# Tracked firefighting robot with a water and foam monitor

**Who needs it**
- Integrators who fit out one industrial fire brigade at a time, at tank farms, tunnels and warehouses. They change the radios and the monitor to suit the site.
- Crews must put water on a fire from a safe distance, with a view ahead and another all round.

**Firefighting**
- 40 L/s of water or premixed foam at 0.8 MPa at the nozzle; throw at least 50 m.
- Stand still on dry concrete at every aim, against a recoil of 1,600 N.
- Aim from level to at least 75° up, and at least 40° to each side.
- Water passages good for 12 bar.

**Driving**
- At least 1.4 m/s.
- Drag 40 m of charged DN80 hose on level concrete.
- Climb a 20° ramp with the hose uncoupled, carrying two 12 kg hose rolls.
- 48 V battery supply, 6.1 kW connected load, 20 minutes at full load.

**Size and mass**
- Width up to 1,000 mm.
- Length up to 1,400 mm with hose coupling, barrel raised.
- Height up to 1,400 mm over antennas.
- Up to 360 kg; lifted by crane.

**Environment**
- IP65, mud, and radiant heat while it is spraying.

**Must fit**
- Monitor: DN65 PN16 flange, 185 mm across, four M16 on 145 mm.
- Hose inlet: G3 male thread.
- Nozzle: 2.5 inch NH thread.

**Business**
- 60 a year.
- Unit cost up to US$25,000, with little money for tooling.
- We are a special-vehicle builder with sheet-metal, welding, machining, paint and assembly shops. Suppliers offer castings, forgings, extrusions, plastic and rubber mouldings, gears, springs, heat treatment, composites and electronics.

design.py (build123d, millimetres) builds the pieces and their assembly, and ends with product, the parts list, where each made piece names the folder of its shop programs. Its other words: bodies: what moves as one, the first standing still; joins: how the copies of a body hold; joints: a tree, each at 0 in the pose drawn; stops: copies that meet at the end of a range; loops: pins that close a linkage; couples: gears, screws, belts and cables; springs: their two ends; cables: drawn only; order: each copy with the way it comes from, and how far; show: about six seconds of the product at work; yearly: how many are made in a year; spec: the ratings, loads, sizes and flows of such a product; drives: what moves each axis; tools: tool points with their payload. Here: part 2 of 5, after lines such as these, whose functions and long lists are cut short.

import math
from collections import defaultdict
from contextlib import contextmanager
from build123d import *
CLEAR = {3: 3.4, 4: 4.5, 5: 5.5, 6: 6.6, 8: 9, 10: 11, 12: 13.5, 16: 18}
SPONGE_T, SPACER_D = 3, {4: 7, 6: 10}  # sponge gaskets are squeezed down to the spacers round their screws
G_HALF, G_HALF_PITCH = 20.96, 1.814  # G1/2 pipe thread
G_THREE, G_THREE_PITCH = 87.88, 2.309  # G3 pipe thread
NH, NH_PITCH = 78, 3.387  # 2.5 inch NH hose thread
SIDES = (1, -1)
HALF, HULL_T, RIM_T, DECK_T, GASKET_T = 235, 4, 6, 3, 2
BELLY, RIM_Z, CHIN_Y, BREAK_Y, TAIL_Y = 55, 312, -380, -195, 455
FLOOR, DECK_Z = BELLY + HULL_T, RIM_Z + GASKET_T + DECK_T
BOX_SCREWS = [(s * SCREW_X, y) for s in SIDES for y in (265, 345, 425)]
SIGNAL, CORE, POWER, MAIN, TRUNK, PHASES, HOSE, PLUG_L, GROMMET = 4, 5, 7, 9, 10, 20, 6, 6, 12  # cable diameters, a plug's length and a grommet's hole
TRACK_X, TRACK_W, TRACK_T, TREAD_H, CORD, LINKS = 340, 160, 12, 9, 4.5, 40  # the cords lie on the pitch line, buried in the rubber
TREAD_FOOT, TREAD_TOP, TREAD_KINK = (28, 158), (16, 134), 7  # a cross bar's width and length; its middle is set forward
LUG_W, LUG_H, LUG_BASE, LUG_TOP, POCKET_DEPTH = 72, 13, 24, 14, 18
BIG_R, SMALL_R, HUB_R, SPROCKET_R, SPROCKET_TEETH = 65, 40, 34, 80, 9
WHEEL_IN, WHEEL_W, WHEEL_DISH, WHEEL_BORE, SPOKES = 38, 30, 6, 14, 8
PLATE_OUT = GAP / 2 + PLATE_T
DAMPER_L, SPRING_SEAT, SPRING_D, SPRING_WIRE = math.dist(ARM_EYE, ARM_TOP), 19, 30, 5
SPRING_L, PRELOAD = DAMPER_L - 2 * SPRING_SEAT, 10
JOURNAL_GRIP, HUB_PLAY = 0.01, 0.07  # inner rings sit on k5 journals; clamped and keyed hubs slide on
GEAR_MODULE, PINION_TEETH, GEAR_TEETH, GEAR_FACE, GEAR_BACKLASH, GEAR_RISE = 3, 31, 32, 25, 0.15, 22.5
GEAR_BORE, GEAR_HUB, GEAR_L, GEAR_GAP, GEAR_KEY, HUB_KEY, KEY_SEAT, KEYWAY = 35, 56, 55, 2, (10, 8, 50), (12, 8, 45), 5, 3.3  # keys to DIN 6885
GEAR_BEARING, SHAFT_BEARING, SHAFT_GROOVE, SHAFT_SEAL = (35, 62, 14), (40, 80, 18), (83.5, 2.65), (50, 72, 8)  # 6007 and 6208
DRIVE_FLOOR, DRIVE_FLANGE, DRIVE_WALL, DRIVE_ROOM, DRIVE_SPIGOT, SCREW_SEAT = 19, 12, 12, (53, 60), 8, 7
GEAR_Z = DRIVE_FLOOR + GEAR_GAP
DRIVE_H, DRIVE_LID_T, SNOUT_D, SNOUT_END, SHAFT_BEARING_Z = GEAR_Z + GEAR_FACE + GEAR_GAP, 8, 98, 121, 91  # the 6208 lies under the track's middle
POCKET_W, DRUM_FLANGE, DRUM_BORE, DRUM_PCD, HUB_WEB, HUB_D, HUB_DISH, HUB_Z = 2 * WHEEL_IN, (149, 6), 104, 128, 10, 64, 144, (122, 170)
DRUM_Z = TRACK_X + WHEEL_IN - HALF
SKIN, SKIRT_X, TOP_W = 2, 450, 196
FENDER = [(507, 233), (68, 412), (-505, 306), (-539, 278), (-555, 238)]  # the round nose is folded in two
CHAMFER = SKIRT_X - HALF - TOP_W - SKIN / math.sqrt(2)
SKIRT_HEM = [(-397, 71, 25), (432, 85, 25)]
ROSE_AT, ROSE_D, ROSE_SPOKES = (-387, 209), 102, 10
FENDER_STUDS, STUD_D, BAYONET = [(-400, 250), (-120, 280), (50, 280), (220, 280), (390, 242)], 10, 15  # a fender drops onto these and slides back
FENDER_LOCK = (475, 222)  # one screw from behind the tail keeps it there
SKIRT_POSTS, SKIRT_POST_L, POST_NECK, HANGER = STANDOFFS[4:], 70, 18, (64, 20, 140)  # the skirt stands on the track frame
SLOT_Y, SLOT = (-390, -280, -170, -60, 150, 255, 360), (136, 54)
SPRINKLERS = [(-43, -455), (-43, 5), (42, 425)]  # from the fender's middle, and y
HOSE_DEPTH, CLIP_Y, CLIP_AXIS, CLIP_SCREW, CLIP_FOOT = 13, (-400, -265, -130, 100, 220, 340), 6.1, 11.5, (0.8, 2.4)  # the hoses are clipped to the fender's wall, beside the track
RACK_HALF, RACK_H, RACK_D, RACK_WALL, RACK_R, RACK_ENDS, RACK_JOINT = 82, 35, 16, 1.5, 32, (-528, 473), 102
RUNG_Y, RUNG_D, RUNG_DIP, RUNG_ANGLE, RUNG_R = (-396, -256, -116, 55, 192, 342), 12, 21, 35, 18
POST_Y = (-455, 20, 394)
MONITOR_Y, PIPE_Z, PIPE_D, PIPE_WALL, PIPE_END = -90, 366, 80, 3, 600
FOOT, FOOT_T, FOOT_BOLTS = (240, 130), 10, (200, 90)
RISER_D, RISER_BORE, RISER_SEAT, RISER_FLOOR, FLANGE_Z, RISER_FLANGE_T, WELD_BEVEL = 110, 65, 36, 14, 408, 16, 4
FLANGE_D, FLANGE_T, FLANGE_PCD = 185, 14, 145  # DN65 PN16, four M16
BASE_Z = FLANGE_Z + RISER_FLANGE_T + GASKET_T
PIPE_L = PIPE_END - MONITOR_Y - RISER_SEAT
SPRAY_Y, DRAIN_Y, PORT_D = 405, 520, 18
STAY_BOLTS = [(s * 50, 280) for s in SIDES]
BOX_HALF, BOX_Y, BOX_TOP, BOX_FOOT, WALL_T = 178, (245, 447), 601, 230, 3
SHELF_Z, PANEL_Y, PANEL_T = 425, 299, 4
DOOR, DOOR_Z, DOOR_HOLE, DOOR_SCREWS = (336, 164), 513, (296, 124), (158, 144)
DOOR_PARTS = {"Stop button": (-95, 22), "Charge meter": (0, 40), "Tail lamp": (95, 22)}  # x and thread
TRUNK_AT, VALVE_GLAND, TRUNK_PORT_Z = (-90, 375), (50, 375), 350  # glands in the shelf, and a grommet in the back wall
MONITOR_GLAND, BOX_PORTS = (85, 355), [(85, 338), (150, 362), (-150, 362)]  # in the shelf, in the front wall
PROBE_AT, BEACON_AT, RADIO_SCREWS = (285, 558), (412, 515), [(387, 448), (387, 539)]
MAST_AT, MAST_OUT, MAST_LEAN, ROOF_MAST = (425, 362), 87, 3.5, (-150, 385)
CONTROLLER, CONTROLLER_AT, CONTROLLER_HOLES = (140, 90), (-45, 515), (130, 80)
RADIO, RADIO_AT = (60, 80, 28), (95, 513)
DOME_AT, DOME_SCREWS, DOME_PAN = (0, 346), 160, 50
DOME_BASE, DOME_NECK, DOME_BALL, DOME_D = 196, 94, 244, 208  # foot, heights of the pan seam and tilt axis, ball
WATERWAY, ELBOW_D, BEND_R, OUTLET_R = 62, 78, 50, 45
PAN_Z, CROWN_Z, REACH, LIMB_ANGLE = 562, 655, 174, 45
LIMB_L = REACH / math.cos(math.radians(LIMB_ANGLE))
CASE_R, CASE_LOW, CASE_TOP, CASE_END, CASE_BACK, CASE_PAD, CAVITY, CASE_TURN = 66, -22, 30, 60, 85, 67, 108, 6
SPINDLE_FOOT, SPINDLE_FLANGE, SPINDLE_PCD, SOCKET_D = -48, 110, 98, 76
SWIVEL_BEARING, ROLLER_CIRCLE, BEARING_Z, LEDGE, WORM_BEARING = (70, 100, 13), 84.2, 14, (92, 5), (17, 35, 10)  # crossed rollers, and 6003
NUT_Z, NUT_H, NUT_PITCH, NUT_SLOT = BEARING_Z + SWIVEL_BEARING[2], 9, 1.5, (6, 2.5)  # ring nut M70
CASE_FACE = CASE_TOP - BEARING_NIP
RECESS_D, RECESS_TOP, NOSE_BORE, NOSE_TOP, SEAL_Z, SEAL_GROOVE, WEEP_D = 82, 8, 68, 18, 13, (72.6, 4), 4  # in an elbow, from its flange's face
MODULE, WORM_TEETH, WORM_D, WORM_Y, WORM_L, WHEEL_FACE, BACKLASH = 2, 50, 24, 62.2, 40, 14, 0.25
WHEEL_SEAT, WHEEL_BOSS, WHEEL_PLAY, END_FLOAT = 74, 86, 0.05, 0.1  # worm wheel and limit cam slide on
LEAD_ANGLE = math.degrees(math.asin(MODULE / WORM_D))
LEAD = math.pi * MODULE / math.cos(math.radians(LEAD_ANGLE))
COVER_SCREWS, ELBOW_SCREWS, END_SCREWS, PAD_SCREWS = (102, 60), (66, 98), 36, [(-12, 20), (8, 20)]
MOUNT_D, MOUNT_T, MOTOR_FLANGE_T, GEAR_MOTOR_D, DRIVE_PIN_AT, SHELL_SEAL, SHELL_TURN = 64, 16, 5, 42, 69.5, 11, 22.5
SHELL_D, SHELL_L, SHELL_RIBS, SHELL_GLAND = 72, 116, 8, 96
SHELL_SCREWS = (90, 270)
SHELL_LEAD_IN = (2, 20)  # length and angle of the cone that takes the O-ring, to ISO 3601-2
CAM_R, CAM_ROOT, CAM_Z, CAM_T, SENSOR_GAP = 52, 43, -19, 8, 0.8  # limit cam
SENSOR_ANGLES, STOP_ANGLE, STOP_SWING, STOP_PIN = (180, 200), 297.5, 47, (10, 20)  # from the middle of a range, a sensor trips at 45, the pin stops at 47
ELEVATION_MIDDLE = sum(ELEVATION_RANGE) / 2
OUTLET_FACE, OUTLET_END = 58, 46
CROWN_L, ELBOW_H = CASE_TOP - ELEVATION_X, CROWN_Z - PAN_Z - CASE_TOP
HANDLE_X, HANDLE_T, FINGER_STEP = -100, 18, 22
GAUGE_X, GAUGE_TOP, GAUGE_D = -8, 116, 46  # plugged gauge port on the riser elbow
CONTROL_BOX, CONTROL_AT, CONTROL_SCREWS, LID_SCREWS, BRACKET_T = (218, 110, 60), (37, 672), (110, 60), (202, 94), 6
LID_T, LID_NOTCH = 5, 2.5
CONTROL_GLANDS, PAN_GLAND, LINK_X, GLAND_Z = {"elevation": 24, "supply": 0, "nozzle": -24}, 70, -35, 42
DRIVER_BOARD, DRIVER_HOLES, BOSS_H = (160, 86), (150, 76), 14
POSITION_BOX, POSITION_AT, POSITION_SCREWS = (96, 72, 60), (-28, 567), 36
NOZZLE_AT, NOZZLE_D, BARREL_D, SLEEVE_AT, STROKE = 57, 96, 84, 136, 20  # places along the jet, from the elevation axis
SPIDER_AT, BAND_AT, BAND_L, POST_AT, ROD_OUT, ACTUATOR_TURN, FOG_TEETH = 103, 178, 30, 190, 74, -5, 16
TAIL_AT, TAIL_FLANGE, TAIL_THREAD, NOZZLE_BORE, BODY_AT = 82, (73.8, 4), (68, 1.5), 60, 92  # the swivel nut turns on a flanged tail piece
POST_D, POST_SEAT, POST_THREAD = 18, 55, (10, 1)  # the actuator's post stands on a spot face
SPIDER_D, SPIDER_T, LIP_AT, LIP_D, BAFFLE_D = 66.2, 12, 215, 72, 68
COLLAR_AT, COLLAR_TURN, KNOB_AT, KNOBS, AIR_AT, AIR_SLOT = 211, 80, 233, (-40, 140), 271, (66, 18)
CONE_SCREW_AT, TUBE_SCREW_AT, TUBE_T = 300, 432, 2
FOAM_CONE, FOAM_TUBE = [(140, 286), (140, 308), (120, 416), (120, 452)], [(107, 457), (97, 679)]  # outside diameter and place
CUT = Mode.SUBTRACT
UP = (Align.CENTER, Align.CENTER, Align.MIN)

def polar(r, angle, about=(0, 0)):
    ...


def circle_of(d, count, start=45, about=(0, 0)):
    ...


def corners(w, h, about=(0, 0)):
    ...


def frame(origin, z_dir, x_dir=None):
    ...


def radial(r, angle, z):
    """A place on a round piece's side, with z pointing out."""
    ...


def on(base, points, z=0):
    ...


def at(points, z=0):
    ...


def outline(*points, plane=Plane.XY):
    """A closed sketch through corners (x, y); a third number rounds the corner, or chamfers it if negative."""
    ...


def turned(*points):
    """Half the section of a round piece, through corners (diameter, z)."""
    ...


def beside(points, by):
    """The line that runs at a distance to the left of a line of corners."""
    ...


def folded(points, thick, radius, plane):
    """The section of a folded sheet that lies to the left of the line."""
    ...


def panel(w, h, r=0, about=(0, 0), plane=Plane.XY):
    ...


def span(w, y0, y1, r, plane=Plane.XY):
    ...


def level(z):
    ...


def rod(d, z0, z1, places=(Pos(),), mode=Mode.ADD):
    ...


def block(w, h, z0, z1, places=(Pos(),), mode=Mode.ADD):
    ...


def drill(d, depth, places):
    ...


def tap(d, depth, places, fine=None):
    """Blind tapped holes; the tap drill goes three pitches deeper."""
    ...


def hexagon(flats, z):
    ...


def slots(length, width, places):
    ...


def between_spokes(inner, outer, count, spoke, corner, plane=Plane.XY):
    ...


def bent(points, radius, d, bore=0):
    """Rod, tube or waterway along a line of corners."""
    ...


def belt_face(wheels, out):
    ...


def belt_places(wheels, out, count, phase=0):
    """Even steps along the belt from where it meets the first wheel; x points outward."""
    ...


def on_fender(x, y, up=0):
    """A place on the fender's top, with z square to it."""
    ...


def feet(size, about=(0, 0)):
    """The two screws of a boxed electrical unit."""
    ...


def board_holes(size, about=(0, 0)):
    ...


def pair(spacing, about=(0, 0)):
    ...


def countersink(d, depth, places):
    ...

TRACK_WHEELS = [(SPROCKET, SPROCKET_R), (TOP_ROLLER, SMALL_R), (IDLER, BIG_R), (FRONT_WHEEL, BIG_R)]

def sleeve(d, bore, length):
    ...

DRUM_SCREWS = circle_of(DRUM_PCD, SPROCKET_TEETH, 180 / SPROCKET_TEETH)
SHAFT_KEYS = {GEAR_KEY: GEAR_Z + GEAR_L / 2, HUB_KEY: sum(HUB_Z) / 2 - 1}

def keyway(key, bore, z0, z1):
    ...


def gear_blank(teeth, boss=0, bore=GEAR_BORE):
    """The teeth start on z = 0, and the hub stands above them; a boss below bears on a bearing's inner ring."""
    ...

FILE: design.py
def spur_gear(teeth, boss=0):
    """Involute teeth of 20 degrees; one stands over the keyway."""
    pitch, pressure = GEAR_MODULE * teeth / 2, math.radians(20)
    base, root, tip = pitch * math.cos(pressure), pitch - 1.25 * GEAR_MODULE, pitch + 1.1 * GEAR_MODULE

    def flank(radius, side):
        angle = math.acos(min(base / radius, 1))
        half = (math.pi * GEAR_MODULE / 4 + GEAR_BACKLASH / 2) / pitch - math.tan(pressure) + pressure + math.tan(angle) - angle
        return polar(radius, 180 / teeth + side * math.degrees(half))

    with BuildSketch() as gap:
        with BuildLine():
            for s in SIDES:
                Line(flank(root, s), flank(base, s))
                Spline(*[flank(base + (tip - base) * (k / 5) ** 2, s) for k in range(6)])
            for radius in (root, tip):
                Line(flank(radius, 1), flank(radius, -1))
        make_face()
    with BuildPart() as gear:
        add(gear_blank(teeth, boss))
        with BuildSketch():
            with PolarLocations(0, teeth):
                add(gap.sketch)
        extrude(amount=GEAR_FACE, dir=(0, 0, 1), mode=CUT)
        keyway(GEAR_KEY, GEAR_BORE, -boss, GEAR_L)
    return gear.part


def make_pinion():
    return spur_gear(PINION_TEETH)


def make_drive_gear():
    return spur_gear(GEAR_TEETH, GEAR_GAP)


def make_sprocket_shaft():  # the gear lies between its two bearings
    (d, _, width), seat = SHAFT_BEARING, GEAR_BORE + JOURNAL_GRIP
    low, collar, journal, high = DRIVE_FLOOR - GEAR_BEARING[2], GEAR_Z + GEAR_L, SHAFT_BEARING_Z + width, HUB_Z[1] - 0.5
    with BuildPart() as shaft:
        revolve(turned((0, low + 1), (seat, low + 1, -1), (seat, collar, 0.8), (48, collar, -0.5), (48, SHAFT_BEARING_Z, -0.5), (d + JOURNAL_GRIP, SHAFT_BEARING_Z, 0.4), (d + JOURNAL_GRIP, journal),
                       (d - HUB_PLAY, journal + 1), (d - HUB_PLAY, high, -1), (0, high)))
        for ((key, _, length), z), across_by in zip(SHAFT_KEYS.items(), (GEAR_BORE, d)):
            extrude(slots(length, key, [radial(across_by / 2 - KEY_SEAT, 0, z)]), 2 * KEY_SEAT, mode=CUT)
        tap(10, 22, [Pos(0, 0, high)])
    return shaft.part


def make_seal_sleeve():
    return sleeve(SHAFT_SEAL[0], SHAFT_BEARING[0], HUB_Z[0] - SHAFT_BEARING_Z - SHAFT_BEARING[2])


def drum_blank():
    (flange, thick), floor = DRUM_FLANGE, DRUM_Z - POCKET_W
    with BuildPart(mode=Mode.PRIVATE) as blank:
        revolve(turned((DRUM_BORE, floor - thick, -1), (flange, floor - thick, -1), (flange, floor + 1), (2 * SPROCKET_R, floor + 2), (2 * SPROCKET_R, DRUM_Z), (DRUM_BORE, DRUM_Z, -1)))
    return blank.part


def make_sprocket():
    """A drum whose round-edged teeth bear on the lugs' whole width; its flange and its hub guide them, and mud leaves over the flange."""
    root = SPROCKET_R - POCKET_DEPTH
    pocket = outline((root, -9, 8.5), (SPROCKET_R + 2, -16), (SPROCKET_R + 2, 16), (root, 9, 8.5))
    with BuildSketch() as teeth:
        Circle(SPROCKET_R)
        with PolarLocations(0, SPROCKET_TEETH):
            add(pocket, mode=CUT)
        fillet([v for v in teeth.vertices() if Vector(v).length > SPROCKET_R - 0.01], 4)
    with BuildPart() as drum:
        add(drum_blank())
        with BuildSketch(level(DRUM_Z)):
            Circle(SPROCKET_R + 1)
            add(teeth.sketch, mode=CUT)
        extrude(amount=-POCKET_W, mode=CUT)
        tap(8, 18, at(DRUM_SCREWS, DRUM_Z))
    return drum.part


def hub_blank():
    (low, high), bore, pilot, rim = HUB_Z, SHAFT_BEARING[0], DRUM_BORE - 0.1, DRUM_Z + WHEEL_W
    with BuildPart(mode=Mode.PRIVATE) as blank:
        revolve(turned((bore, low, -1), (HUB_D, low, -1), (HUB_D, DRUM_Z - 4, 3), (pilot, DRUM_Z - 4, -0.5), (pilot, DRUM_Z), (2 * SPROCKET_R, DRUM_Z, -1), (2 * SPROCKET_R, rim, -1),
                       (HUB_DISH, rim, -1), (HUB_DISH, high), (bore, high, -0.5)))
    return blank.part


def make_sprocket_hub():
    web = DRUM_Z + HUB_WEB
    with BuildPart() as hub:
        add(hub_blank())
        revolve(turned((HUB_D, web), (HUB_DISH, web), (HUB_DISH, HUB_Z[1]), (HUB_D, HUB_Z[1])), mode=CUT)
        drill(CLEAR[8], HUB_WEB, at(DRUM_SCREWS, web))
        drill(14, HUB_WEB + 4, at(circle_of(DRUM_BORE - 18, SPROCKET_TEETH, 0), web))  # they drain the drum
        keyway(HUB_KEY, SHAFT_BEARING[0], *HUB_Z)
    return hub.part


def make_end_washer():
    with BuildPart() as washer:
        rod(52, 0, 5)
        rod(CLEAR[10], 0, 5, mode=CUT)
    return washer.part


def make_pinion_washer():
    with BuildPart() as washer:
        rod(44, 0, 5)
        countersink(8, 5, [Pos(0, 0, 5)])
    return washer.part


def make_spring():  # 45 N/mm
    with BuildPart() as spring:
        rod(SPRING_D, 0, SPRING_L)
        rod(SPRING_D - 2 * SPRING_WIRE, 0, SPRING_L, mode=CUT)
    return spring.part


def make_track():  # cured round on a drum, and drawn as it lies on its wheels; its cords aren't drawn
    tread, (foot, long), (top, short) = TRACK_T - CORD, TREAD_FOOT, TREAD_TOP
    low, high = tread - 3.5, tread + TREAD_H
    line = [Vector(0, s * TREAD_KINK / 2, z) for s, z in ((-1, -TRACK_W / 2), (-1, -36), (1, -16), (1, 16), (-1, 36), (-1, TRACK_W / 2))]
    with BuildPart() as link:  # one pitch: a cross bar outside, a drive lug inside
        for a, b in zip(line, line[1:]):
            extrude(Pos(a) * outline((low, -foot / 2), (high, -top / 2), (high, top / 2), (low, foot / 2)), (b - a).length, dir=b - a)
        extrude(outline((low, -long / 2), (high, -short / 2), (high, short / 2), (low, long / 2), plane=Plane.XZ), foot, both=True, mode=Mode.INTERSECT)
        extrude(outline((1 - CORD, -LUG_BASE / 2), (1 - CORD, LUG_BASE / 2), (-CORD - LUG_H, LUG_TOP / 2), (-CORD - LUG_H, -LUG_TOP / 2)), LUG_W / 2, both=True)
    with BuildPart() as studs:
        with Locations(*[frame((tread - 2, 0, s * 48), (1, 0, 0)) for s in SIDES]):
            Cone(12, 9, TREAD_H + 1.5, align=UP)
    with BuildPart() as track:
        extrude(belt_face(TRACK_WHEELS, TRACK_T), TRACK_W / 2, both=True)
        extrude(belt_face(TRACK_WHEELS, 0), TRACK_W / 2, both=True, mode=CUT)
        with Locations(*belt_places(TRACK_WHEELS, CORD, LINKS, 0.5)):
            add(studs.part)
        with Locations(*belt_places(TRACK_WHEELS, CORD, LINKS)):
            add(link.part)
    return track.part


# ---------------------------------------------------------------- fenders and racks

POSTS = [(s * RACK_HALF, y) for y in POST_Y for s in SIDES]
HOSE_PORT = tuple(on_fender(0, SPRINKLERS[1][1], -HOSE_DEPTH).position)[1:]  # in the wall, abreast of the middle sprinkler


def make_fender_top():
    with BuildPart() as top:
        extrude(folded(FENDER, SKIN, SKIN, Plane.YZ), TOP_W / 2, both=True)
        extrude(slots(*SLOT, [on_fender(0, y) for y in SLOT_Y]), -SKIN, mode=CUT)
        drill(CLEAR[6], SKIN, [on_fender(*p) for p in POSTS])
        drill(10.5, SKIN, [on_fender(*p) for p in SPRINKLERS])
    return top.part


def make_fender_wall():
    under = beside(FENDER, SKIN)
    with BuildPart() as wall:
        extrude(outline(under[0], *[(*p, SKIN) for p in under[1:-1]], under[-1], (-533, 222, 8), (-420, 228, 20), (-240, 262, 20), (262, 262, 20), (330, 224, 20), (452, 224, 20), (478, 200, 10), (495, 195, 5)), SKIN)
        drill(8.7, SKIN, at([FENDER_LOCK], SKIN))
        extrude(slots(BAYONET + STUD_D + 1, STUD_D + 1, [Pos(y + BAYONET / 2, z) for y, z in FENDER_STUDS]), SKIN, mode=CUT)  # bayonet slots
        extrude(slots(40 + STUD_D + 2, STUD_D + 2, [Pos(y + BAYONET, z - 20) * Rot(0, 0, 90) for y, z in FENDER_STUDS]), SKIN, mode=CUT)
        drill(10.5, SKIN, at([HOSE_PORT], SKIN))
    return wall.part


def make_left_skirt():
    """Its outer face lies on z = 0; the chamfer is a flange on each of its upper edges."""
    setback = 2 * SKIN * math.tan(math.radians(22.5))
    root, tip = beside(FENDER, CHAMFER + setback), beside(FENDER, SKIN / math.sqrt(2))
    width = CHAMFER * math.sqrt(2)
    with BuildPart() as skirt:
        extrude(outline(*root, *SKIRT_HEM), -SKIN)
        extrude(between_spokes(13, ROSE_D / 2, ROSE_SPOKES, 5, 1, Plane(Pos(*ROSE_AT))), -SKIN, mode=CUT)
        drill(7, SKIN, at([ROSE_AT]))
        for a, b, c, d in zip(root, root[1:], tip, tip[1:]):
            along, length = (Vector(b) - Vector(a)).normalized(), math.dist(a, b)
            out = along.rotate(Axis.Z, -90)
            revolve(panel(length - 2, SKIN, 0, (length / 2, -SKIN / 2), Plane(origin=a, x_dir=along, z_dir=out)), Axis((*a, -2 * SKIN), along), 45)
            rise = (out - Vector(0, 0, 1)).normalized()
            flange = Plane(origin=Vector(a) + out * setback, x_dir=along, z_dir=along.cross(rise))
            near, far = (Vector(c) - Vector(a)).dot(along), (Vector(d) - Vector(a)).dot(along)
            extrude(outline((1, setback), (length - 1, setback), (far - 1, width), (near + 1, width), plane=flange), SKIN)
    return skirt.part


def make_right_skirt():
    with BuildPart() as skirt:
        add(make_left_skirt())
        mirror(about=Plane.XY, mode=Mode.REPLACE)
    return skirt.part


def make_skirt_hanger():
    """A channel that stiffens the skirt; the fork in its web, which lies on z = 0, stands in a post's neck."""
    (width, deep, high), r = HANGER, POST_NECK / 2
    inner = width / 2 - SKIN
    with BuildPart() as hanger:
        extrude(folded([(inner, deep), (inner, SKIN), (-inner, SKIN), (-inner, deep)], SKIN, SKIN, Plane.XZ.offset(r)), -high)
        extrude(span(POST_NECK + BAYONET + 2, -3 * r, r, r), SKIN, mode=CUT)
    return hanger.part


def make_skirt_post():
    web = SKIRT_X - SKIN - HANGER[1] - TRACK_X - PLATE_OUT
    near, far = web - 0.5, web + SKIN + 0.5
    with BuildPart() as post:
        revolve(turned((12.5, 0), (28, 0, -0.4), (28, near, -1.5), (POST_NECK, near), (POST_NECK, far), (28, far, -1.5), (28, SKIRT_POST_L, -0.4), (12.5, SKIRT_POST_L)))
    return post.part


def hoop_line(*stations):
    """Corners of a rack hoop: out along one side, across, and back along the other."""
    side = [(RACK_HALF, y, z) for y, z in stations]
    return side + [(-x, y, z) for x, y, z in side[::-1]]


def rail_at(y):
    return tuple(on_fender(0, y, RACK_H).position)[1:]


FRONT_HOOP = hoop_line(rail_at(RACK_JOINT), beside(FENDER, -RACK_H)[1], rail_at(RACK_ENDS[0]))
REAR_HOOP = hoop_line(rail_at(RACK_JOINT), rail_at(RACK_ENDS[1]))
RUNG_END = [polar(-r, RUNG_ANGLE, (RACK_HALF, 0)) for r in (RACK_D / 2, RUNG_DIP / math.sin(math.radians(RUNG_ANGLE)))]
RUNG = [(x, 0, z) for x, z in RUNG_END] + [(-x, 0, z) for x, z in RUNG_END[::-1]]


def make_front_hoop():
    return bent(FRONT_HOOP, RACK_R, RACK_D, RACK_D - 2 * RACK_WALL)


def make_rear_hoop():
    return bent(REAR_HOOP, RACK_R, RACK_D, RACK_D - 2 * RACK_WALL)


def make_rack_rung():
    return bent(RUNG, RUNG_R, RUNG_D)


def make_rack_post():
    with BuildPart() as post:
        revolve(turned((0, 0), (14, 0, -0.5), (14, RACK_H - RACK_D / 2, -0.5), (0, RACK_H - RACK_D / 2)))
        tap(6, 12, [Rot(180, 0, 0)])
    return post.part


# ---------------------------------------------------------------- pipework

RISER_H = FLANGE_Z + RISER_FLANGE_T - RIM_Z


def make_riser_foot():
    with BuildPart() as foot:
        extrude(panel(*FOOT, 15), FOOT_T)
        rod(RISER_D + 0.4, 0, FOOT_T, mode=CUT)
        drill(CLEAR[12], FOOT_T, at(corners(*FOOT_BOLTS), FOOT_T))
    return foot.part


def make_riser():
    """The feed pipe is welded into the bare riser; foot and flange then slip on, and are welded from their outer faces."""
    port = [radial(RISER_D / 2, 90, PIPE_Z - RIM_Z)]
    with BuildPart() as riser:
        revolve(turned((0, 0), (RISER_D, 0, -WELD_BEVEL), (RISER_D, RISER_H, -WELD_BEVEL), (RISER_BORE, RISER_H), (RISER_BORE, RISER_FLOOR), (0, RISER_FLOOR)))
        drill(PIPE_D + 0.4, RISER_D / 2 - RISER_SEAT, port)
        drill(WATERWAY, RISER_D / 2 - 8, port)
    return riser.part


def make_riser_flange():
    with BuildPart() as flange:
        revolve(turned((RISER_D + 0.4, 0, -3), (FLANGE_D, 0, -1), (FLANGE_D, RISER_FLANGE_T, -1), (RISER_D + 0.4, RISER_FLANGE_T)))  # the chamfer clears the pipe's seam
        drill(16, RISER_FLANGE_T, at(circle_of(FLANGE_PCD, 4), RISER_FLANGE_T))
    return flange.part


def make_flange_gasket():
    with BuildPart() as gasket:
        rod(FLANGE_D - 3, 0, GASKET_T)
        rod(RISER_BORE + 1, 0, GASKET_T, mode=CUT)
        drill(CLEAR[16], GASKET_T, at(circle_of(FLANGE_PCD, 4), GASKET_T))
    return gasket.part


PIPE_PORTS = [radial(PIPE_D / 2, angle, y - MONITOR_Y - RISER_SEAT) for angle, y in ((0, SPRAY_Y), (180, DRAIN_Y))]


def make_feed_pipe():
    with BuildPart() as pipe:
        rod(PIPE_D, 0, PIPE_L)
        rod(PIPE_D - 2 * PIPE_WALL, 0, PIPE_L, mode=CUT)
        drill(PORT_D, 8, PIPE_PORTS)
    return pipe.part


def make_port_socket():
    with BuildPart() as socket:
        revolve(turned((12, -3), (PORT_D - 0.2, -3, -0.5), (PORT_D - 0.2, 0), (28, 0), (28, 28, -1), (G_HALF, 28), (G_HALF, 14), (19.15, 14), (19.15, 8), (12, 6.7)))
    return socket.part


def make_inlet_nipple():
    bore = PIPE_D - 2 * PIPE_WALL
    with BuildPart() as nipple:
        revolve(turned((bore, 0), (PIPE_D + 0.4, 0), (PIPE_D + 0.4, -8, -0.5), (90, -8, -1), (90, 20), (84, 20), (84, 25), (G_THREE, 25), (G_THREE, 48, -2), (bore, 48)))
    return nipple.part


def make_pipe_stay():
    low = STAY_BOLTS[0][1] - 16
    with BuildPart() as stay:
        extrude(outline((-64, low, 8), (64, low, 8), (64, PIPE_Z + 12, 8), (-64, PIPE_Z + 12, 8)), RIM_T)
        extrude(slots(PIPE_D + 40, PIPE_D + 1, [Pos(0, PIPE_Z + 20) * Rot(0, 0, 90)]), RIM_T, mode=CUT)
        extrude(slots(CLEAR[8] + 5, CLEAR[8], [p * Rot(0, 0, 90) for p in at(STAY_BOLTS)]), RIM_T, mode=CUT)  # it is set up against the pipe
    return stay.part


# ---------------------------------------------------------------- rear box

BOX_SIDE = Plane.YZ.offset(BOX_HALF).location
MAST = BOX_SIDE * Pos(*MAST_AT) * Rot(0, 0, -MAST_LEAN)
MAST_SCREWS, AERIAL_PORT = pair(18, (0, -20)), (MAST_AT[0], SHELF_Z + 20)
DOOR_HOLES = [(k * DOOR_SCREWS[0], s * DOOR_SCREWS[1] / 2) for k in (-1, 0, 1) for s in SIDES]


def make_box_shell():
    inner, under = BOX_HALF - SKIN, BOX_TOP - SKIN
    line = [(-BOX_FOOT, DECK_Z), (-inner, DECK_Z), (-inner, under), (inner, under), (inner, DECK_Z), (BOX_FOOT, DECK_Z)]
    with BuildPart() as shell:
        extrude(folded(line, SKIN, SKIN, Plane.XZ.offset(-BOX_Y[1])), BOX_Y[1] - BOX_Y[0])
        drill(CLEAR[6], SKIN, at(BOX_SCREWS, DECK_Z + SKIN))
        drill(8.7, SKIN, at(corners(DOME_SCREWS, DOME_SCREWS, DOME_AT), BOX_TOP))
        drill(30, SKIN, at([DOME_AT], BOX_TOP))
        drill(12.5, SKIN, at([ROOF_MAST], BOX_TOP) + on(BOX_SIDE, [PROBE_AT, BEACON_AT]))
        drill(CLEAR[5], SKIN, on(BOX_SIDE, RADIO_SCREWS))
        drill(8.7, SKIN, on(MAST, MAST_SCREWS))
        drill(GROMMET, SKIN, on(BOX_SIDE, [AERIAL_PORT]))
    return shell.part


def box_wall():
    inner, under, notch = BOX_HALF - SKIN, BOX_TOP - SKIN, PIPE_D / 2 + 3
    return outline((-inner, DECK_Z), (-notch, DECK_Z), (-notch, PIPE_Z + notch, notch - 1), (notch, PIPE_Z + notch, notch - 1), (notch, DECK_Z), (inner, DECK_Z), (inner, under, SKIN), (-inner, under, SKIN))


def make_box_front():
    with BuildPart() as wall:
        extrude(box_wall(), WALL_T)
        drill(GROMMET, WALL_T, at(BOX_PORTS, WALL_T))
    return wall.part


def make_box_back():
    with BuildPart() as wall:
        extrude(box_wall(), WALL_T)
        extrude(panel(*DOOR_HOLE, 8, (0, DOOR_Z)), WALL_T, mode=CUT)
        drill(8.7, WALL_T, on(Pos(0, DOOR_Z), DOOR_HOLES, WALL_T))
        drill(16, WALL_T, [Pos(-TRUNK_AT[0], TRUNK_PORT_Z, WALL_T)])
    return wall.part


def make_box_shelf():
    with BuildPart() as shelf:
        extrude(span(2 * (BOX_HALF - SKIN), BOX_Y[0] + WALL_T, BOX_Y[1] - WALL_T, 1), SKIN)
        drill(16.3, SKIN, at([TRUNK_AT, MONITOR_GLAND, VALVE_GLAND], SKIN))
    return shelf.part


def make_box_panel():
    with BuildPart() as plate:
        extrude(span(280, SHELF_Z + SKIN, BOX_TOP - SKIN, 1), PANEL_T)
        drill(3, PANEL_T, at(board_holes(CONTROLLER_HOLES, CONTROLLER_AT), PANEL_T))
        drill(4, PANEL_T, at(feet(RADIO, RADIO_AT), PANEL_T))
    return plate.part


def make_door():
    with BuildPart() as door:
        extrude(panel(*DOOR, 8), WALL_T)
        drill(CLEAR[6], WALL_T, at(DOOR_HOLES, WALL_T))
        for x, thread in DOOR_PARTS.values():
            drill(thread + 0.3, WALL_T, [Pos(x, 0, WALL_T)])
    return door.part


def make_door_gasket():
    with BuildPart() as gasket:
        extrude(panel(*DOOR, 8), SPONGE_T)
        extrude(panel(*DOOR_HOLE, 8), SPONGE_T, mode=CUT)
        drill(SPACER_D[6], SPONGE_T, at(DOOR_HOLES, SPONGE_T))
    return gasket.part


def make_antenna_gasket():
    with BuildPart() as gasket:
        rod(34, 0, GASKET_T)
        rod(12.2, 0, GASKET_T, mode=CUT)
    return gasket.part


def make_dome_gasket():
    with BuildPart() as gasket:
        extrude(panel(DOME_BASE - 2, DOME_BASE - 2, 25), GASKET_T)
        drill(30, GASKET_T, [Pos(0, 0, GASKET_T)])
        drill(CLEAR[6], GASKET_T, at(corners(DOME_SCREWS, DOME_SCREWS), GASKET_T))
    return gasket.part


def make_antenna_bracket():
    with BuildPart() as bracket:
        extrude(folded([(-32, 0), (0, 0), (0, MAST_OUT + 20)], HULL_T, HULL_T, Plane.YZ), 19, both=True)
        drill(CLEAR[6], HULL_T, at(MAST_SCREWS, HULL_T))
        drill(12.5, HULL_T, [frame((0, 0, MAST_OUT), (0, 1, 0))])
    return bracket.part


def circuit_board(size, holes):
    with BuildPart() as board:
        extrude(panel(*size), 1.6)
        drill(3.2, 1.6, at(board_holes(holes), 1.6))
    return board.part


def make_controller_board():
    return circuit_board(CONTROLLER, CONTROLLER_HOLES)


def make_driver_board():
    return circuit_board(DRIVER_BOARD, DRIVER_HOLES)

# ---------------------------------------------------------------- monitor

BASE_H, TETHER = PAN_Z + SPINDLE_FOOT - BASE_Z, radial(52, 0, 36)
WORM_ENDS = {s: frame((s * CASE_END, WORM_Y, 0), (s, 0, 0), (0, 1, 0)) for s in SIDES}
SENSOR_PLACES, STOP_PLACE = [radial(CASE_R, a, CAM_Z + CAM_T / 2) for a in SENSOR_ANGLES], radial(CASE_R, STOP_ANGLE, CAM_Z + STOP_PIN[0] / 2)
KEY_Z = CAM_Z + 14.5


def make_monitor_base():
    with BuildPart() as base:
        revolve(turned((WATERWAY, 0, -1), (FLANGE_D, 0, -1), (FLANGE_D, FLANGE_T, -2), (108, FLANGE_T, 2), (108, 52), (114, 52), (114, 62, -2), (SPINDLE_FLANGE, 62), (SPINDLE_FLANGE, BASE_H, -1),
                       (SOCKET_D, BASE_H, -1), (SOCKET_D, BASE_H - 11), (WATERWAY, BASE_H - 11)))
        drill(CLEAR[16], FLANGE_T, at(circle_of(FLANGE_PCD, 4), FLANGE_T))
        tap(6, 14, at(circle_of(SPINDLE_PCD, 4), BASE_H))
        rod(22, 0, 4, [TETHER], CUT)
        tap(8, 14, [TETHER])
    return base.part


def make_spindle():
    """The ring nut clamps bearing, worm wheel and cam against its collar; the water's seal runs on its nose."""
    d, seat, foot, spigot, nose = SWIVEL_BEARING[0], WHEEL_SEAT - WHEEL_PLAY, SPINDLE_FOOT, SOCKET_D - 0.2, NOSE_BORE - 0.3
    top = CASE_TOP + NOSE_TOP - 0.5
    with BuildPart() as spindle:
        revolve(turned((WATERWAY, foot - 10), (spigot, foot - 10, -0.8), (spigot, foot), (SPINDLE_FLANGE, foot, -0.5), (SPINDLE_FLANGE, foot + 8, -0.5), (86, foot + 8), (86, CAM_Z, -0.8),
                       (seat, CAM_Z), (seat, BEARING_Z - 0.5, -0.5), (d, BEARING_Z - 0.5), (d, NUT_Z + NUT_H, -0.8), (nose, NUT_Z + NUT_H), (nose, top, -1), (WATERWAY, top)))
        for floor, z, width in ((71.2, foot - 7, 4), (nose, NUT_Z - 2, 2.5)):  # O-ring groove, thread relief
            revolve(turned((floor, z), (SOCKET_D, z), (SOCKET_D, z + width), (floor, z + width)), mode=CUT)
        drill(CLEAR[6], 8, at(circle_of(SPINDLE_PCD, 4), foot + 8))
        extrude(slots(28, 6, [radial(WHEEL_SEAT / 2, 0, KEY_Z)]), -3.5, mode=CUT)
    return spindle.part


def make_ring_nut():
    """Its O-ring keeps water that has passed the main seal, and drains by the weep hole, from the bearing."""
    d, rim, floor = SWIVEL_BEARING[0], RECESS_D - 0.3, RECESS_D - 3.3
    with BuildPart() as ring:
        revolve(turned((d, 0), (rim, 0, -0.3), (rim, 2.5), (floor, 2.5), (floor, 5.2), (rim, 5.2), (rim, NUT_H, -0.5), (d, NUT_H)))
        block(RECESS_D, NUT_SLOT[0], NUT_H - NUT_SLOT[1], NUT_H, [Pos(), Rot(0, 0, 90)], CUT)
    return ring.part


def make_limit_cam():
    """A lobe covers both sensors within the range and leaves one at each end; the stop pin stands in the first notch."""
    second, pin_r = sum(SENSOR_ANGLES) - STOP_ANGLE, STOP_PIN[0] / 2
    flanks = [polar(r, s * STOP_SWING, polar(pin_r, s * (STOP_SWING + 90))) for s, r in ((-1, 20), (-1, 2 * CAM_R), (1, 2 * CAM_R), (1, 20))]
    with BuildPart() as cam:
        rod(2 * CAM_R, 0, CAM_T)
        for middle in (STOP_ANGLE, second):
            extrude(outline(*flanks, plane=Plane(Rot(0, 0, middle))), CAM_T, mode=CUT)
        rod(2 * CAM_ROOT, 0, CAM_T)
        rod(WHEEL_SEAT + 0.1, 0, CAM_T, mode=CUT)
        block(WHEEL_SEAT / 2, 6.1, 0, CAM_T, [Pos(WHEEL_SEAT / 4 + 2.8, 0)], CUT)
    return cam.part


def make_swivel_cover():
    low, high = SPINDLE_FOOT + 9, CAM_Z - 1
    with BuildPart() as cover:
        revolve(turned((112, low), (2 * CASE_R, low, -2), (2 * CASE_R, CASE_LOW), (CAVITY - 0.1, CASE_LOW), (CAVITY - 0.1, high, -0.5), (86.4, high, -0.5),
                       (86.4, -25), (89.2, -25), (89.2, -27.7), (86.4, -27.7), (86.4, -30), (112, -30)))
        tap(5, 11, at(corners(*COVER_SCREWS), CASE_LOW))
    return cover.part


def make_gear_case():
    d, ledge, roof = SWIVEL_BEARING[1], LEDGE[0], BEARING_Z - LEDGE[1]
    with BuildPart() as case:
        with BuildSketch(level(CASE_LOW)) as plan:
            Circle(CASE_R)
            with Locations((0, 20)):
                Rectangle(2 * CASE_END, CASE_BACK - 20, align=(Align.CENTER, Align.MIN))
            with Locations((0, -2)):
                Rectangle(CASE_PAD, 36, align=(Align.MIN, Align.CENTER))
            fillet([v for v in plan.vertices() if abs(abs(v.X) - CASE_END) < 0.01 and v.Y < CASE_R], 10.5)
            fillet(plan.vertices().group_by(Axis.Y)[-1], 1)
            for y, way in ((16, 1), (-20, -1)):  # the pad runs out into the round
                angle = math.degrees(math.atan2(y, CASE_PAD)) + way * (8 if way > 0 else math.degrees(math.acos(CASE_R / math.hypot(CASE_PAD, y))))
                add(outline((0, 0), (CASE_PAD, y), polar(CASE_R, angle)))
        extrude(amount=CASE_FACE - CASE_LOW)
        revolve(turned((0, CASE_LOW), (CAVITY + 1, CASE_LOW), (CAVITY, CASE_LOW + 0.5), (CAVITY, roof), (ledge, roof), (ledge, BEARING_Z), (d, BEARING_Z),
                       (d, CASE_FACE - 0.5), (d + 1, CASE_FACE), (0, CASE_FACE)), mode=CUT)
        drill(WORM_BEARING[1], 2 * CASE_END, [WORM_ENDS[1]])
        drill(CLEAR[5], CASE_TOP - CASE_LOW, at(corners(*COVER_SCREWS), CASE_TOP))
        drill(9.5, 6, at(corners(*COVER_SCREWS), CASE_TOP))
        tap(6, 11, at(corners(*ELBOW_SCREWS), CASE_FACE))
        tap(6, 12, on(Plane.YZ.offset(CASE_PAD).location, PAD_SCREWS))
        tap(4, 11, [p for end in WORM_ENDS.values() for p in on(end, corners(END_SCREWS, END_SCREWS))])
        drill(6, 8, [radial(CASE_BACK, 90, 0)])  # grease nipple
        drill(8, 14, SENSOR_PLACES)  # M8 x 1
        drill(STOP_PIN[0], 14, [STOP_PLACE])
    return case.part


WHEEL_R = MODULE * WORM_TEETH / 2 / math.cos(math.radians(LEAD_ANGLE))
WHEEL_TIP, THROAT_R, WHEEL_HUB = 2 * WHEEL_R + 3 * MODULE, WORM_D / 2 - MODULE, -CAM_Z - CAM_T


def worm_section(z):
    """So far from the wheel's middle, the worm is a rack that stands back by a shift, with a lesser pressure angle."""
    r = WORM_D / 2
    return r - math.sqrt(r ** 2 - z ** 2), math.atan(math.tan(math.radians(20)) * math.sqrt(1 - (z / (r + MODULE / 2)) ** 2))


def gap_flanks(z):
    """Three points on each flank of a gap, from root to tip."""
    shift, pressure = worm_section(z)
    root, tip = WHEEL_R + shift - 1.25 * MODULE, WHEEL_R + shift + 1.3 * MODULE

    def point(radius, side):
        angle = math.acos(WHEEL_R * math.cos(pressure) / radius)
        half = (LEAD / 4 + BACKLASH / 2 - shift * math.tan(pressure)) / WHEEL_R - math.tan(pressure) + pressure + math.tan(angle) - angle
        return polar(radius, 180 / WORM_TEETH + math.degrees(z * math.tan(math.radians(LEAD_ANGLE)) / WHEEL_R + side * half))

    return [[point(radius, side) for radius in (root, (root + tip) / 2, tip)] for side in (-1, 1)]


def tooth_gap(z):
    rise, fall = gap_flanks(z)
    with BuildSketch(level(z)) as gap:
        with BuildLine():
            ThreePointArc(*rise)
            Line(rise[2], fall[2])
            ThreePointArc(*fall[::-1])
            Line(fall[0], rise[0])
        make_face()
    return gap.sketch


def make_worm_wheel():  # hobbed in one piece, and throated, so that its teeth lie round the worm
    half = [(WHEEL_TIP, WHEEL_FACE / 2), (WHEEL_BOSS, WHEEL_FACE / 2), (WHEEL_BOSS, WHEEL_HUB, -0.5), (WHEEL_SEAT, WHEEL_HUB, -0.5)]
    with BuildPart() as gap:
        loft([tooth_gap(WHEEL_FACE * k / 10) for k in range(-5, 6)])
    with BuildPart() as wheel:
        revolve(turned(*half, *[(p[0], -p[1], *p[2:]) for p in half[::-1]]))
        Torus(WHEEL_R + WORM_D / 2, THROAT_R, mode=CUT)
        with PolarLocations(0, WORM_TEETH):
            add(gap.part, mode=CUT)
        block(WHEEL_SEAT / 2, 6, -WHEEL_HUB, WHEEL_HUB, [Pos(WHEEL_SEAT / 4 + 2.8, 0)], CUT)  # for a 6 x 6 key to DIN 6885, which the hollow spindle's wall can take
    return wheel.part


def make_bearing_spacer():  # bears on the inner ring only
    with BuildPart() as spacer:
        rod(RECESS_D, WHEEL_HUB, BEARING_Z)
        rod(WHEEL_SEAT + 0.1, WHEEL_HUB, BEARING_Z, mode=CUT)
    return spacer.part


WORM_SEAT, KNOB_SEAT, WORM_END = CASE_END - 4 - WORM_BEARING[2], CASE_END + 10, CASE_END + MOUNT_T - 3
WORM_ROOT, WORM_TIP = WORM_D - 2.5 * MODULE, WORM_D + 2 * MODULE
WORM_FLOOR = LEAD / 2 - 2.5 * MODULE * math.tan(math.radians(20))  # width of the thread's groove at its root


def worm_blank():
    d, neck, end = WORM_BEARING[0] + JOURNAL_GRIP, WORM_ROOT - 0.6, WORM_END
    middle = [(d, WORM_SEAT), (19.6, WORM_SEAT), (19.6, WORM_L / 2 + 16), (neck, WORM_L / 2 + 16), (neck, WORM_L / 2), (WORM_TIP, WORM_L / 2, -3)]
    with BuildPart(mode=Mode.PRIVATE) as blank:
        revolve(turned((0, end - 23.8), (10, end - 22), (10, end), (d, end, -0.5), *middle, *[(a, -z, *edge) for a, z, *edge in middle[::-1]], (d, 4 - CASE_END, -0.5), (9.97, 4 - CASE_END),
                       (9.97, -KNOB_SEAT - 16, -1), (0, -KNOB_SEAT - 16)))
    return blank.part


def make_worm():
    start, mouth = -4 * LEAD, WORM_FLOOR + (WORM_TIP + 1 - WORM_ROOT) * math.tan(math.radians(20))
    with BuildPart() as groove:
        with BuildLine():
            Helix(LEAD, LEAD, WORM_D / 2, center=(0, 0, start))
        sweep(turned((WORM_ROOT, start - WORM_FLOOR / 2), (WORM_TIP + 1, start - mouth / 2), (WORM_TIP + 1, start + mouth / 2), (WORM_ROOT, start + WORM_FLOOR / 2)), is_frenet=True)
    with BuildPart() as worm:
        add(worm_blank())
        for k in range(8):
            add(Pos(0, 0, k * LEAD) * groove.part, mode=CUT)
        block(WORM_TIP, 3.2, WORM_END - 6, WORM_END, mode=CUT)  # slot for the cross pin in the motor's shaft
        block(10, 12, 0, 2, [radial(4, 0, -KNOB_SEAT - 8)], CUT)  # flat for the knob's screw
    return worm.part


def make_motor_mount():
    spigot = WORM_BEARING[1] - 0.08
    with BuildPart() as mount:
        revolve(turned((28, -4), (spigot, -4, -0.5), (spigot, 0), (MOUNT_D - 0.3, 0), (MOUNT_D - 0.3, MOUNT_T, -1), (28, MOUNT_T, -0.5)))
        revolve(turned((60.8, SHELL_SEAL), (MOUNT_D, SHELL_SEAL), (MOUNT_D, SHELL_SEAL + 2.7), (60.8, SHELL_SEAL + 2.7)), mode=CUT)
        drill(CLEAR[4], MOUNT_T, at(corners(END_SCREWS, END_SCREWS), MOUNT_T))
        tap(4, 8, [radial(MOUNT_D / 2, a, 7) for a in SHELL_SCREWS])
    return mount.part


def make_worm_cap():
    spigot = WORM_BEARING[1] - 0.08
    with BuildPart() as cap:
        revolve(turned((28, END_FLOAT - 4), (spigot, END_FLOAT - 4, -0.5), (spigot, 0), (58, 0), (58, 8, -1), (11, 8), (11, 4), (22, 4), (22, -3, -0.5), (28, -3)))
        drill(CLEAR[4], 8, at(corners(END_SCREWS, END_SCREWS), 8))
    return cap.part


KNOB_FLUTES = circle_of(33, 6, 30)


def make_hand_knob():
    with BuildPart() as knob:
        revolve(turned((10, 0), (28, 0, -1), (28, 16, -2), (10, 16)))
        drill(9, 16, at(KNOB_FLUTES, 16))
        drill(4, 11, [radial(14, 0, 8)])
    return knob.part


def shell_section():
    with BuildSketch() as section:
        Circle(SHELL_D / 2)
        with PolarLocations(SHELL_D / 2, SHELL_RIBS, SHELL_TURN):
            RectangleRounded(6, 6, 2)
        Circle(MOUNT_D / 2, mode=CUT)
    return section.sketch


def make_motor_shell():
    """It slides over the mount's O-ring, which is greased."""
    length, angle = SHELL_LEAD_IN
    with BuildPart() as shell:
        extrude(shell_section(), SHELL_L)
        revolve(turned((0, 0), (MOUNT_D + 2 * length * math.tan(math.radians(angle)), 0), (MOUNT_D, length), (0, length)), mode=CUT)
        drill(CLEAR[4], 6, [radial(SHELL_D / 2, a, 5) for a in SHELL_SCREWS])
        drill(12, 6, [radial(SHELL_D / 2, 0, SHELL_GLAND)])
    return shell.part


def make_shell_cap():
    with BuildPart() as cap:
        revolve(turned((0, 4), (58, 4), (58, -8), (MOUNT_D - 0.15, -8, -0.5), (MOUNT_D - 0.15, 0), (SHELL_D, 0), (SHELL_D, 8, 6), (0, 8)))
    return cap.part


# Waterways: the centre line lies in the xz plane, and starts upward from the flange's face at the origin.
RISER_ELBOW = [(0, 0, 0), (0, 0, ELBOW_H), (-CROWN_L, 0, ELBOW_H)]
RETURN_BEND = [(0, 0, 0), (0, 0, ELBOW_H), (-LIMB_L, 0, ELBOW_H), (-LIMB_L, 0, 0)]
OUTLET_ELBOW = [(0, 0, 0), (0, 0, OUTLET_FACE), (-OUTLET_END, 0, OUTLET_FACE)]


def cast_elbow(line, radius, flange):
    """The outside as cast: the flange's back is coned for draft."""
    with BuildPart(mode=Mode.PRIVATE) as casting:
        add(bent(line, radius, ELBOW_D))
        neck = [(91, 15.2, 3), (86, 21, 3), (70, 24), (0, 24)] if flange > SPINDLE_FLANGE else [(70, 15.2), (0, 15.2)]
        revolve(turned((0, 0), (flange, 0), (flange, 11.6, 2), *neck))
    return casting.part


def gauge_boss(top):
    with BuildPart(mode=Mode.PRIVATE) as boss:
        revolve(Pos(GAUGE_X, 0) * turned((0, ELBOW_H - 8), (GAUGE_D, ELBOW_H - 8), (GAUGE_D, top), (0, top)), Axis((GAUGE_X, 0, 0), (0, 0, 1)))
    return boss.part


def case_elbow(line, turn=0, bosses=()):
    """A waterway that closes a gear case. Its pilot is faced to nip the bearing's outer ring, and it holds the main seal."""
    pilot, (groove, width) = NUT_Z - CASE_TOP, SEAL_GROOVE
    with BuildPart(mode=Mode.PRIVATE) as elbow:
        add([cast_elbow(line, BEND_R, 2 * CASE_R), *bosses])
        rod(SWIVEL_BEARING[1] - 0.05, pilot, 0)
        add(bent(line, BEND_R, WATERWAY), mode=CUT)
        revolve(turned((0, pilot), (RECESS_D + 4, pilot), (RECESS_D, pilot + 2), (RECESS_D, RECESS_TOP), (NOSE_BORE, RECESS_TOP, -0.5), (NOSE_BORE, SEAL_Z - width / 2), (groove, SEAL_Z - width / 2),
                       (groove, SEAL_Z + width / 2), (NOSE_BORE, SEAL_Z + width / 2), (NOSE_BORE, NOSE_TOP), (0, NOSE_TOP)), mode=CUT)
        drill(WEEP_D, CASE_R - RECESS_D / 2 + 1, [radial(CASE_R, 0, RECESS_TOP - WEEP_D / 2 - 0.2)])
        screws = on(Rot(0, 0, turn), corners(*ELBOW_SCREWS), 14)
        drill(CLEAR[6], 14, screws)
        drill(11, 3, screws)
    return elbow.part


def make_riser_elbow():
    with BuildPart() as elbow:
        add(case_elbow(RISER_ELBOW, bosses=[gauge_boss(GAUGE_TOP)]))
        drill(12, 12, [Pos(GAUGE_X, 0, GAUGE_TOP)])  # M12 x 1.5
        drill(10.5, GAUGE_TOP - ELBOW_H, [Pos(GAUGE_X, 0, GAUGE_TOP)])
    return elbow.part


def make_return_bend():
    return case_elbow(RETURN_BEND, CASE_TURN)


def make_outlet_elbow():
    with BuildPart() as elbow:
        add(cast_elbow(OUTLET_ELBOW, OUTLET_R, SPINDLE_FLANGE))
        add(bent(OUTLET_ELBOW, OUTLET_R, WATERWAY), mode=CUT)
        revolve(turned((0, 0), (SOCKET_D + 2, 0), (SOCKET_D, 1), (SOCKET_D, 10.5), (0, 10.5)), mode=CUT)
        drill(6, 15, at(circle_of(SPINDLE_PCD, 4, 45 + LIMB_ANGLE - CASE_TURN + ELEVATION_MIDDLE), 15))  # they clock the limit cam to the range
    return elbow.part


def make_outlet_stub():
    end = TAIL_AT - 3
    with BuildPart() as stub:
        revolve(turned((WATERWAY, OUTLET_END), (ELBOW_D, OUTLET_END, -1.5), (ELBOW_D, 56), (73, 56), (73, 62), (NH, 62), (NH, end, -2.4), (WATERWAY, end)))
    return stub.part


def make_handle():
    with BuildPart() as handle:
        extrude(outline((-54, 18, 8), (54, 18, 8), (73, 90, 11), (-73, 90, 11)), HANDLE_T / 2, both=True)
        with BuildSketch():  # the window, with four finger hollows under the grip
            add(outline((-46, 46, 9), (46, 46, 9), (53, 71, 9), (-53, 71, 9)))
            with Locations((0, 61.5)), GridLocations(FINGER_STEP, 0, 4, 1):
                Circle(14)
            offset(amount=6)
            offset(amount=-6)
        extrude(amount=HANDLE_T / 2, both=True, mode=CUT)
        rod(ELBOW_D, -HANDLE_T, HANDLE_T, mode=CUT)
        chamfer(handle.edges().filter_by(Plane.XY), 3)
    return handle.part


def make_box_bracket():
    with BuildPart() as bracket:
        extrude(outline((-66, 535, 6), (20, 535, 6), (20, 620, 6), (105, 620, 6), (105, 722, 6), (-66, 722, 6)), BRACKET_T)
        drill(4, BRACKET_T, at(corners(*CONTROL_SCREWS, CONTROL_AT) + pair(POSITION_SCREWS, POSITION_AT), BRACKET_T))
        countersink(6, BRACKET_T, on(Pos(0, PAN_Z), PAD_SCREWS, BRACKET_T))
    return bracket.part


END_GLANDS = [frame((-CONTROL_BOX[0] / 2, y, GLAND_Z), (-1, 0, 0)) for y in CONTROL_GLANDS.values()]
LOW_GLAND, LINK_HOLE = (frame((x, -CONTROL_BOX[1] / 2, GLAND_Z), (0, -1, 0)) for x in (PAN_GLAND, LINK_X))


def control_room():
    w, h, _ = CONTROL_BOX
    with BuildSketch() as room:
        Rectangle(w - 8, h - 8)
        with Locations(*corners(w, h)):
            RectangleRounded(28, 28, 4, mode=CUT)
        fillet([v for v in room.vertices() if abs(v.X) > w / 2 - 4.1 or abs(v.Y) > h / 2 - 4.1], 5.9)
        offset(amount=-8.5)
        offset(amount=8.5)
    return room.sketch


def make_control_box():
    w, h, deep = CONTROL_BOX
    with BuildPart() as box:
        extrude(panel(w, h, 7), deep)
        extrude(Pos(0, 0, 4) * control_room(), deep, mode=CUT)
        tap(4, 10, at(corners(*LID_SCREWS), deep))
        drill(CLEAR[4], 4, at(corners(*CONTROL_SCREWS), 4))
        drill(3, 4, at(board_holes(DRIVER_HOLES), 4))
        drill(12, 4, END_GLANDS + [LOW_GLAND])
        drill(GROMMET + 0.2, 4, [LINK_HOLE])
        drill(18, 1, [LINK_HOLE])  # spot face for the grommet
    return box.part


def make_control_lid():
    w, h = CONTROL_BOX[0] - 2, CONTROL_BOX[1] - 2
    with BuildPart() as lid:
        extrude(panel(w, h, 6), LID_T)
        for corner in corners(w, h):
            extrude(panel(32, 32, 9, corner, level(LID_T)), -LID_NOTCH, mode=CUT)
        drill(CLEAR[4], LID_T, at(corners(*LID_SCREWS), LID_T))
    return lid.part


def make_lid_gasket():
    with BuildPart() as gasket:
        extrude(panel(*CONTROL_BOX[:2], 7), SPONGE_T)
        extrude(control_room(), SPONGE_T, mode=CUT)
        drill(SPACER_D[4], SPONGE_T, at(corners(*LID_SCREWS), SPONGE_T))
    return gasket.part


# ---------------------------------------------------------------- nozzle and foam tube: z runs along the jet from the elevation axis

def make_swivel_nut():
    """It draws the nozzle onto the outlet's 2.5 inch NH thread, while nozzle and actuator stand still."""
    lip, neck = TAIL_AT + TAIL_FLANGE[1], TAIL_THREAD[0] + 0.3
    with BuildPart() as ring:
        revolve(turned((NH, NOZZLE_AT), (NOZZLE_D, NOZZLE_AT, -1), (NOZZLE_D, BODY_AT - 1, -1), (neck, BODY_AT - 1), (neck, lip), (NH + 1, lip), (NH + 1, TAIL_AT - 4), (NH, TAIL_AT - 4)))
        drill(8, 5, [radial(NOZZLE_D / 2, 30 + 60 * k, NOZZLE_AT + 17) for k in range(6)])  # for a pin spanner to DIN 1810 B
    return ring.part


TAIL_NOTCHES = pair(NOZZLE_BORE - 1)


def make_nozzle_tail():
    """It is screwed into the body through the nut, and holds the spider there."""
    (flange, thick), d = TAIL_FLANGE, TAIL_THREAD[0]
    with BuildPart() as tail:
        revolve(turned((NOZZLE_BORE, TAIL_AT), (flange, TAIL_AT, -0.3), (flange, TAIL_AT + thick), (d, TAIL_AT + thick), (d, SPIDER_AT - 2, -1), (SPIDER_D - 0.7, SPIDER_AT - 2),
                       (SPIDER_D - 0.7, SPIDER_AT), (NOZZLE_BORE, SPIDER_AT)))
        rod(6, TAIL_AT, TAIL_AT + 3, at(TAIL_NOTCHES), CUT)  # for a face spanner
    return tail.part


def make_nozzle_body():
    barrel, shoulder, d, seat = BARREL_D - 0.15, SLEEVE_AT - STROKE, TAIL_THREAD[0], SPIDER_D + 0.2
    with BuildPart() as body:
        revolve(turned((d, BODY_AT), (NOZZLE_D, BODY_AT, -1), (NOZZLE_D, shoulder, -1), (barrel, shoulder), (barrel, 180), (79.2, 180), (79.2, 184), (barrel, 184), (barrel, LIP_AT, -1),
                       (LIP_D, LIP_AT), (NOZZLE_BORE, LIP_AT - 7), (NOZZLE_BORE, SPIDER_AT + SPIDER_T), (seat, SPIDER_AT + SPIDER_T), (seat, SPIDER_AT + 2), (d + 0.5, SPIDER_AT + 2),
                       (d + 0.5, SPIDER_AT - 2), (d, SPIDER_AT - 2)))
    return body.part


def make_nozzle_gasket():
    with BuildPart() as gasket:
        rod(NH, 0, 3)
        rod(WATERWAY, 0, 3, mode=CUT)
    return gasket.part


def make_stem_spider():
    with BuildPart() as spider:
        rod(SPIDER_D, 0, SPIDER_T)
        extrude(between_spokes(11, 29, 4, 7, 3), SPIDER_T, mode=CUT)
        rod(12, 0, SPIDER_T, mode=CUT)
    return spider.part


def make_baffle_stem():
    """A ring gap of 4.9 to the body's lip passes 40 L/s at 8 bar, in a cone of 120 degrees; the thread sets it."""
    end = SPIDER_AT + SPIDER_T + 4
    with BuildPart() as stem:
        revolve(turned((0, SPIDER_AT - 10), (12, SPIDER_AT - 10, -1.2), (12, end), (9.4, end), (9.4, end + 4), (18, end + 4, -2), (18, LIP_AT - 23, 10), (44, LIP_AT - 2.5, 10),
                       (BAFFLE_D, LIP_AT + 4.5), (BAFFLE_D, LIP_AT + 10, -1), (0, LIP_AT + 10)))
    return stem.part


POST_PLACE = radial(POST_SEAT, -90, POST_AT)


def make_pattern_sleeve():
    head = BAND_AT + BAND_L
    with BuildPart() as part:
        revolve(turned((BARREL_D, SLEEVE_AT, -1), (NOZZLE_D, SLEEVE_AT, -1), (NOZZLE_D, BAND_AT), (111.9, BAND_AT, -0.5), (111.9, head), (122, head), (122, COLLAR_AT), (115.8, COLLAR_AT),
                       (115.8, KNOB_AT - 4.5), (110, KNOB_AT - 4.5), (110, KNOB_AT + 4.5), (115.8, KNOB_AT + 4.5), (115.8, 252, -1), (102, 252), (102, 244), (BARREL_D, LIP_AT + STROKE + 3)))
        with Locations((0, 0, 246)):  # fog teeth
            with PolarLocations(55, FOG_TEETH):
                Box(16, 10, 6, align=UP, mode=CUT)
        rod(POST_D + 1, 0, 2, [POST_PLACE], CUT)
        tap(POST_THREAD[0], 7.5, [POST_PLACE], POST_THREAD[1])
    return part.part


def make_sleeve_band():
    with BuildPart() as band:
        revolve(turned((112, BAND_AT), (126, BAND_AT, 3), (126, BAND_AT + BAND_L, -1), (112, BAND_AT + BAND_L, -0.5)))
        drill(POST_D + 0.5, 10, [radial(63, -90, POST_AT)])
    return band.part


def make_actuator_post():
    d, eye = POST_THREAD[0], ROD_OUT - POST_SEAT
    with BuildPart() as post:
        revolve(turned((0, -6), (d, -6, -0.6), (d, -1.5), (8.5, -1.5), (8.5, 0), (POST_D, 0), (POST_D, 8, -1), (12, 8, 1), (12, eye + 8, -1), (0, eye + 8)))
        drill(CLEAR[5], 12, [radial(6, 0, eye)])
    return post.part


NECK_D = FOAM_CONE[0][0] - 2 * TUBE_T - 0.6
CONE_SCREWS = [radial(FOAM_CONE[0][0] / 2, KNOBS[0] + 45 * k, CONE_SCREW_AT) for k in range(8)]
TUBE_SCREWS = [radial(FOAM_CONE[-1][0] / 2, KNOBS[0] + 90 * k, TUBE_SCREW_AT) for k in range(4)]


def make_foam_collar():
    with BuildPart() as collar:
        revolve(turned((116, COLLAR_AT, -1), (150, COLLAR_AT), (158, COLLAR_AT + 6), (158, 240), (163, 240, -1), (163, 248, -2), (150, 248), (150, 256, -2), (142, 256), (140, FOAM_CONE[0][1]),
                       (NECK_D, FOAM_CONE[0][1]), (NECK_D, FOAM_CONE[1][1] - 1, -1), (124, FOAM_CONE[1][1] - 1), (124, 256), (116, 252)))
        drill(8, 23, [radial(79, a, KNOB_AT) for a in KNOBS])
        extrude(slots(*AIR_SLOT, [radial(72, 90 * k, AIR_AT) * Rot(0, 0, 90) for k in range(4)]), -22, mode=CUT)
        drill(4, 10, CONE_SCREWS)
    return collar.part


def make_foam_cone():
    with BuildPart() as cone:
        revolve(turned(*FOAM_CONE, *[(d - 2 * TUBE_T, z) for d, z in FOAM_CONE[::-1]]))
        drill(CLEAR[4], 4, CONE_SCREWS + TUBE_SCREWS)
    return cone.part


def make_foam_tube():
    (band, seam), (mouth, end) = FOAM_CONE[-1], FOAM_TUBE[-1]
    spigot, start = band - 2 * TUBE_T - 0.3, TUBE_SCREW_AT - 8
    with BuildPart() as tube:
        revolve(turned((FOAM_TUBE[0][0] - 2 * TUBE_T, start, -4), (spigot, start, -1), (spigot, seam), (band, seam, -0.5), (band, seam + 3), *FOAM_TUBE, (mouth - 2 * TUBE_T, end)))
        drill(4, 11, TUBE_SCREWS)
    return tube.part


# ---------------------------------------------------------------- standard parts

def shank(d, length):
    return turned((0, 0), (d, 0), (d, -length, -0.1 * d), (0, -length))


def make_cap_screw(d, length):
    head, key = {3: (5.5, 2.5), 4: (7, 3), 5: (8.5, 4), 6: (10, 5), 8: (13, 6), 10: (16, 8)}[d]
    with BuildPart() as screw:
        revolve(shank(d, length))
        revolve(turned((0, 0), (head, 0), (head, d, -0.1 * d), (0, d)))
        extrude(hexagon(key, d), -0.55 * d, mode=CUT)
    return screw.part
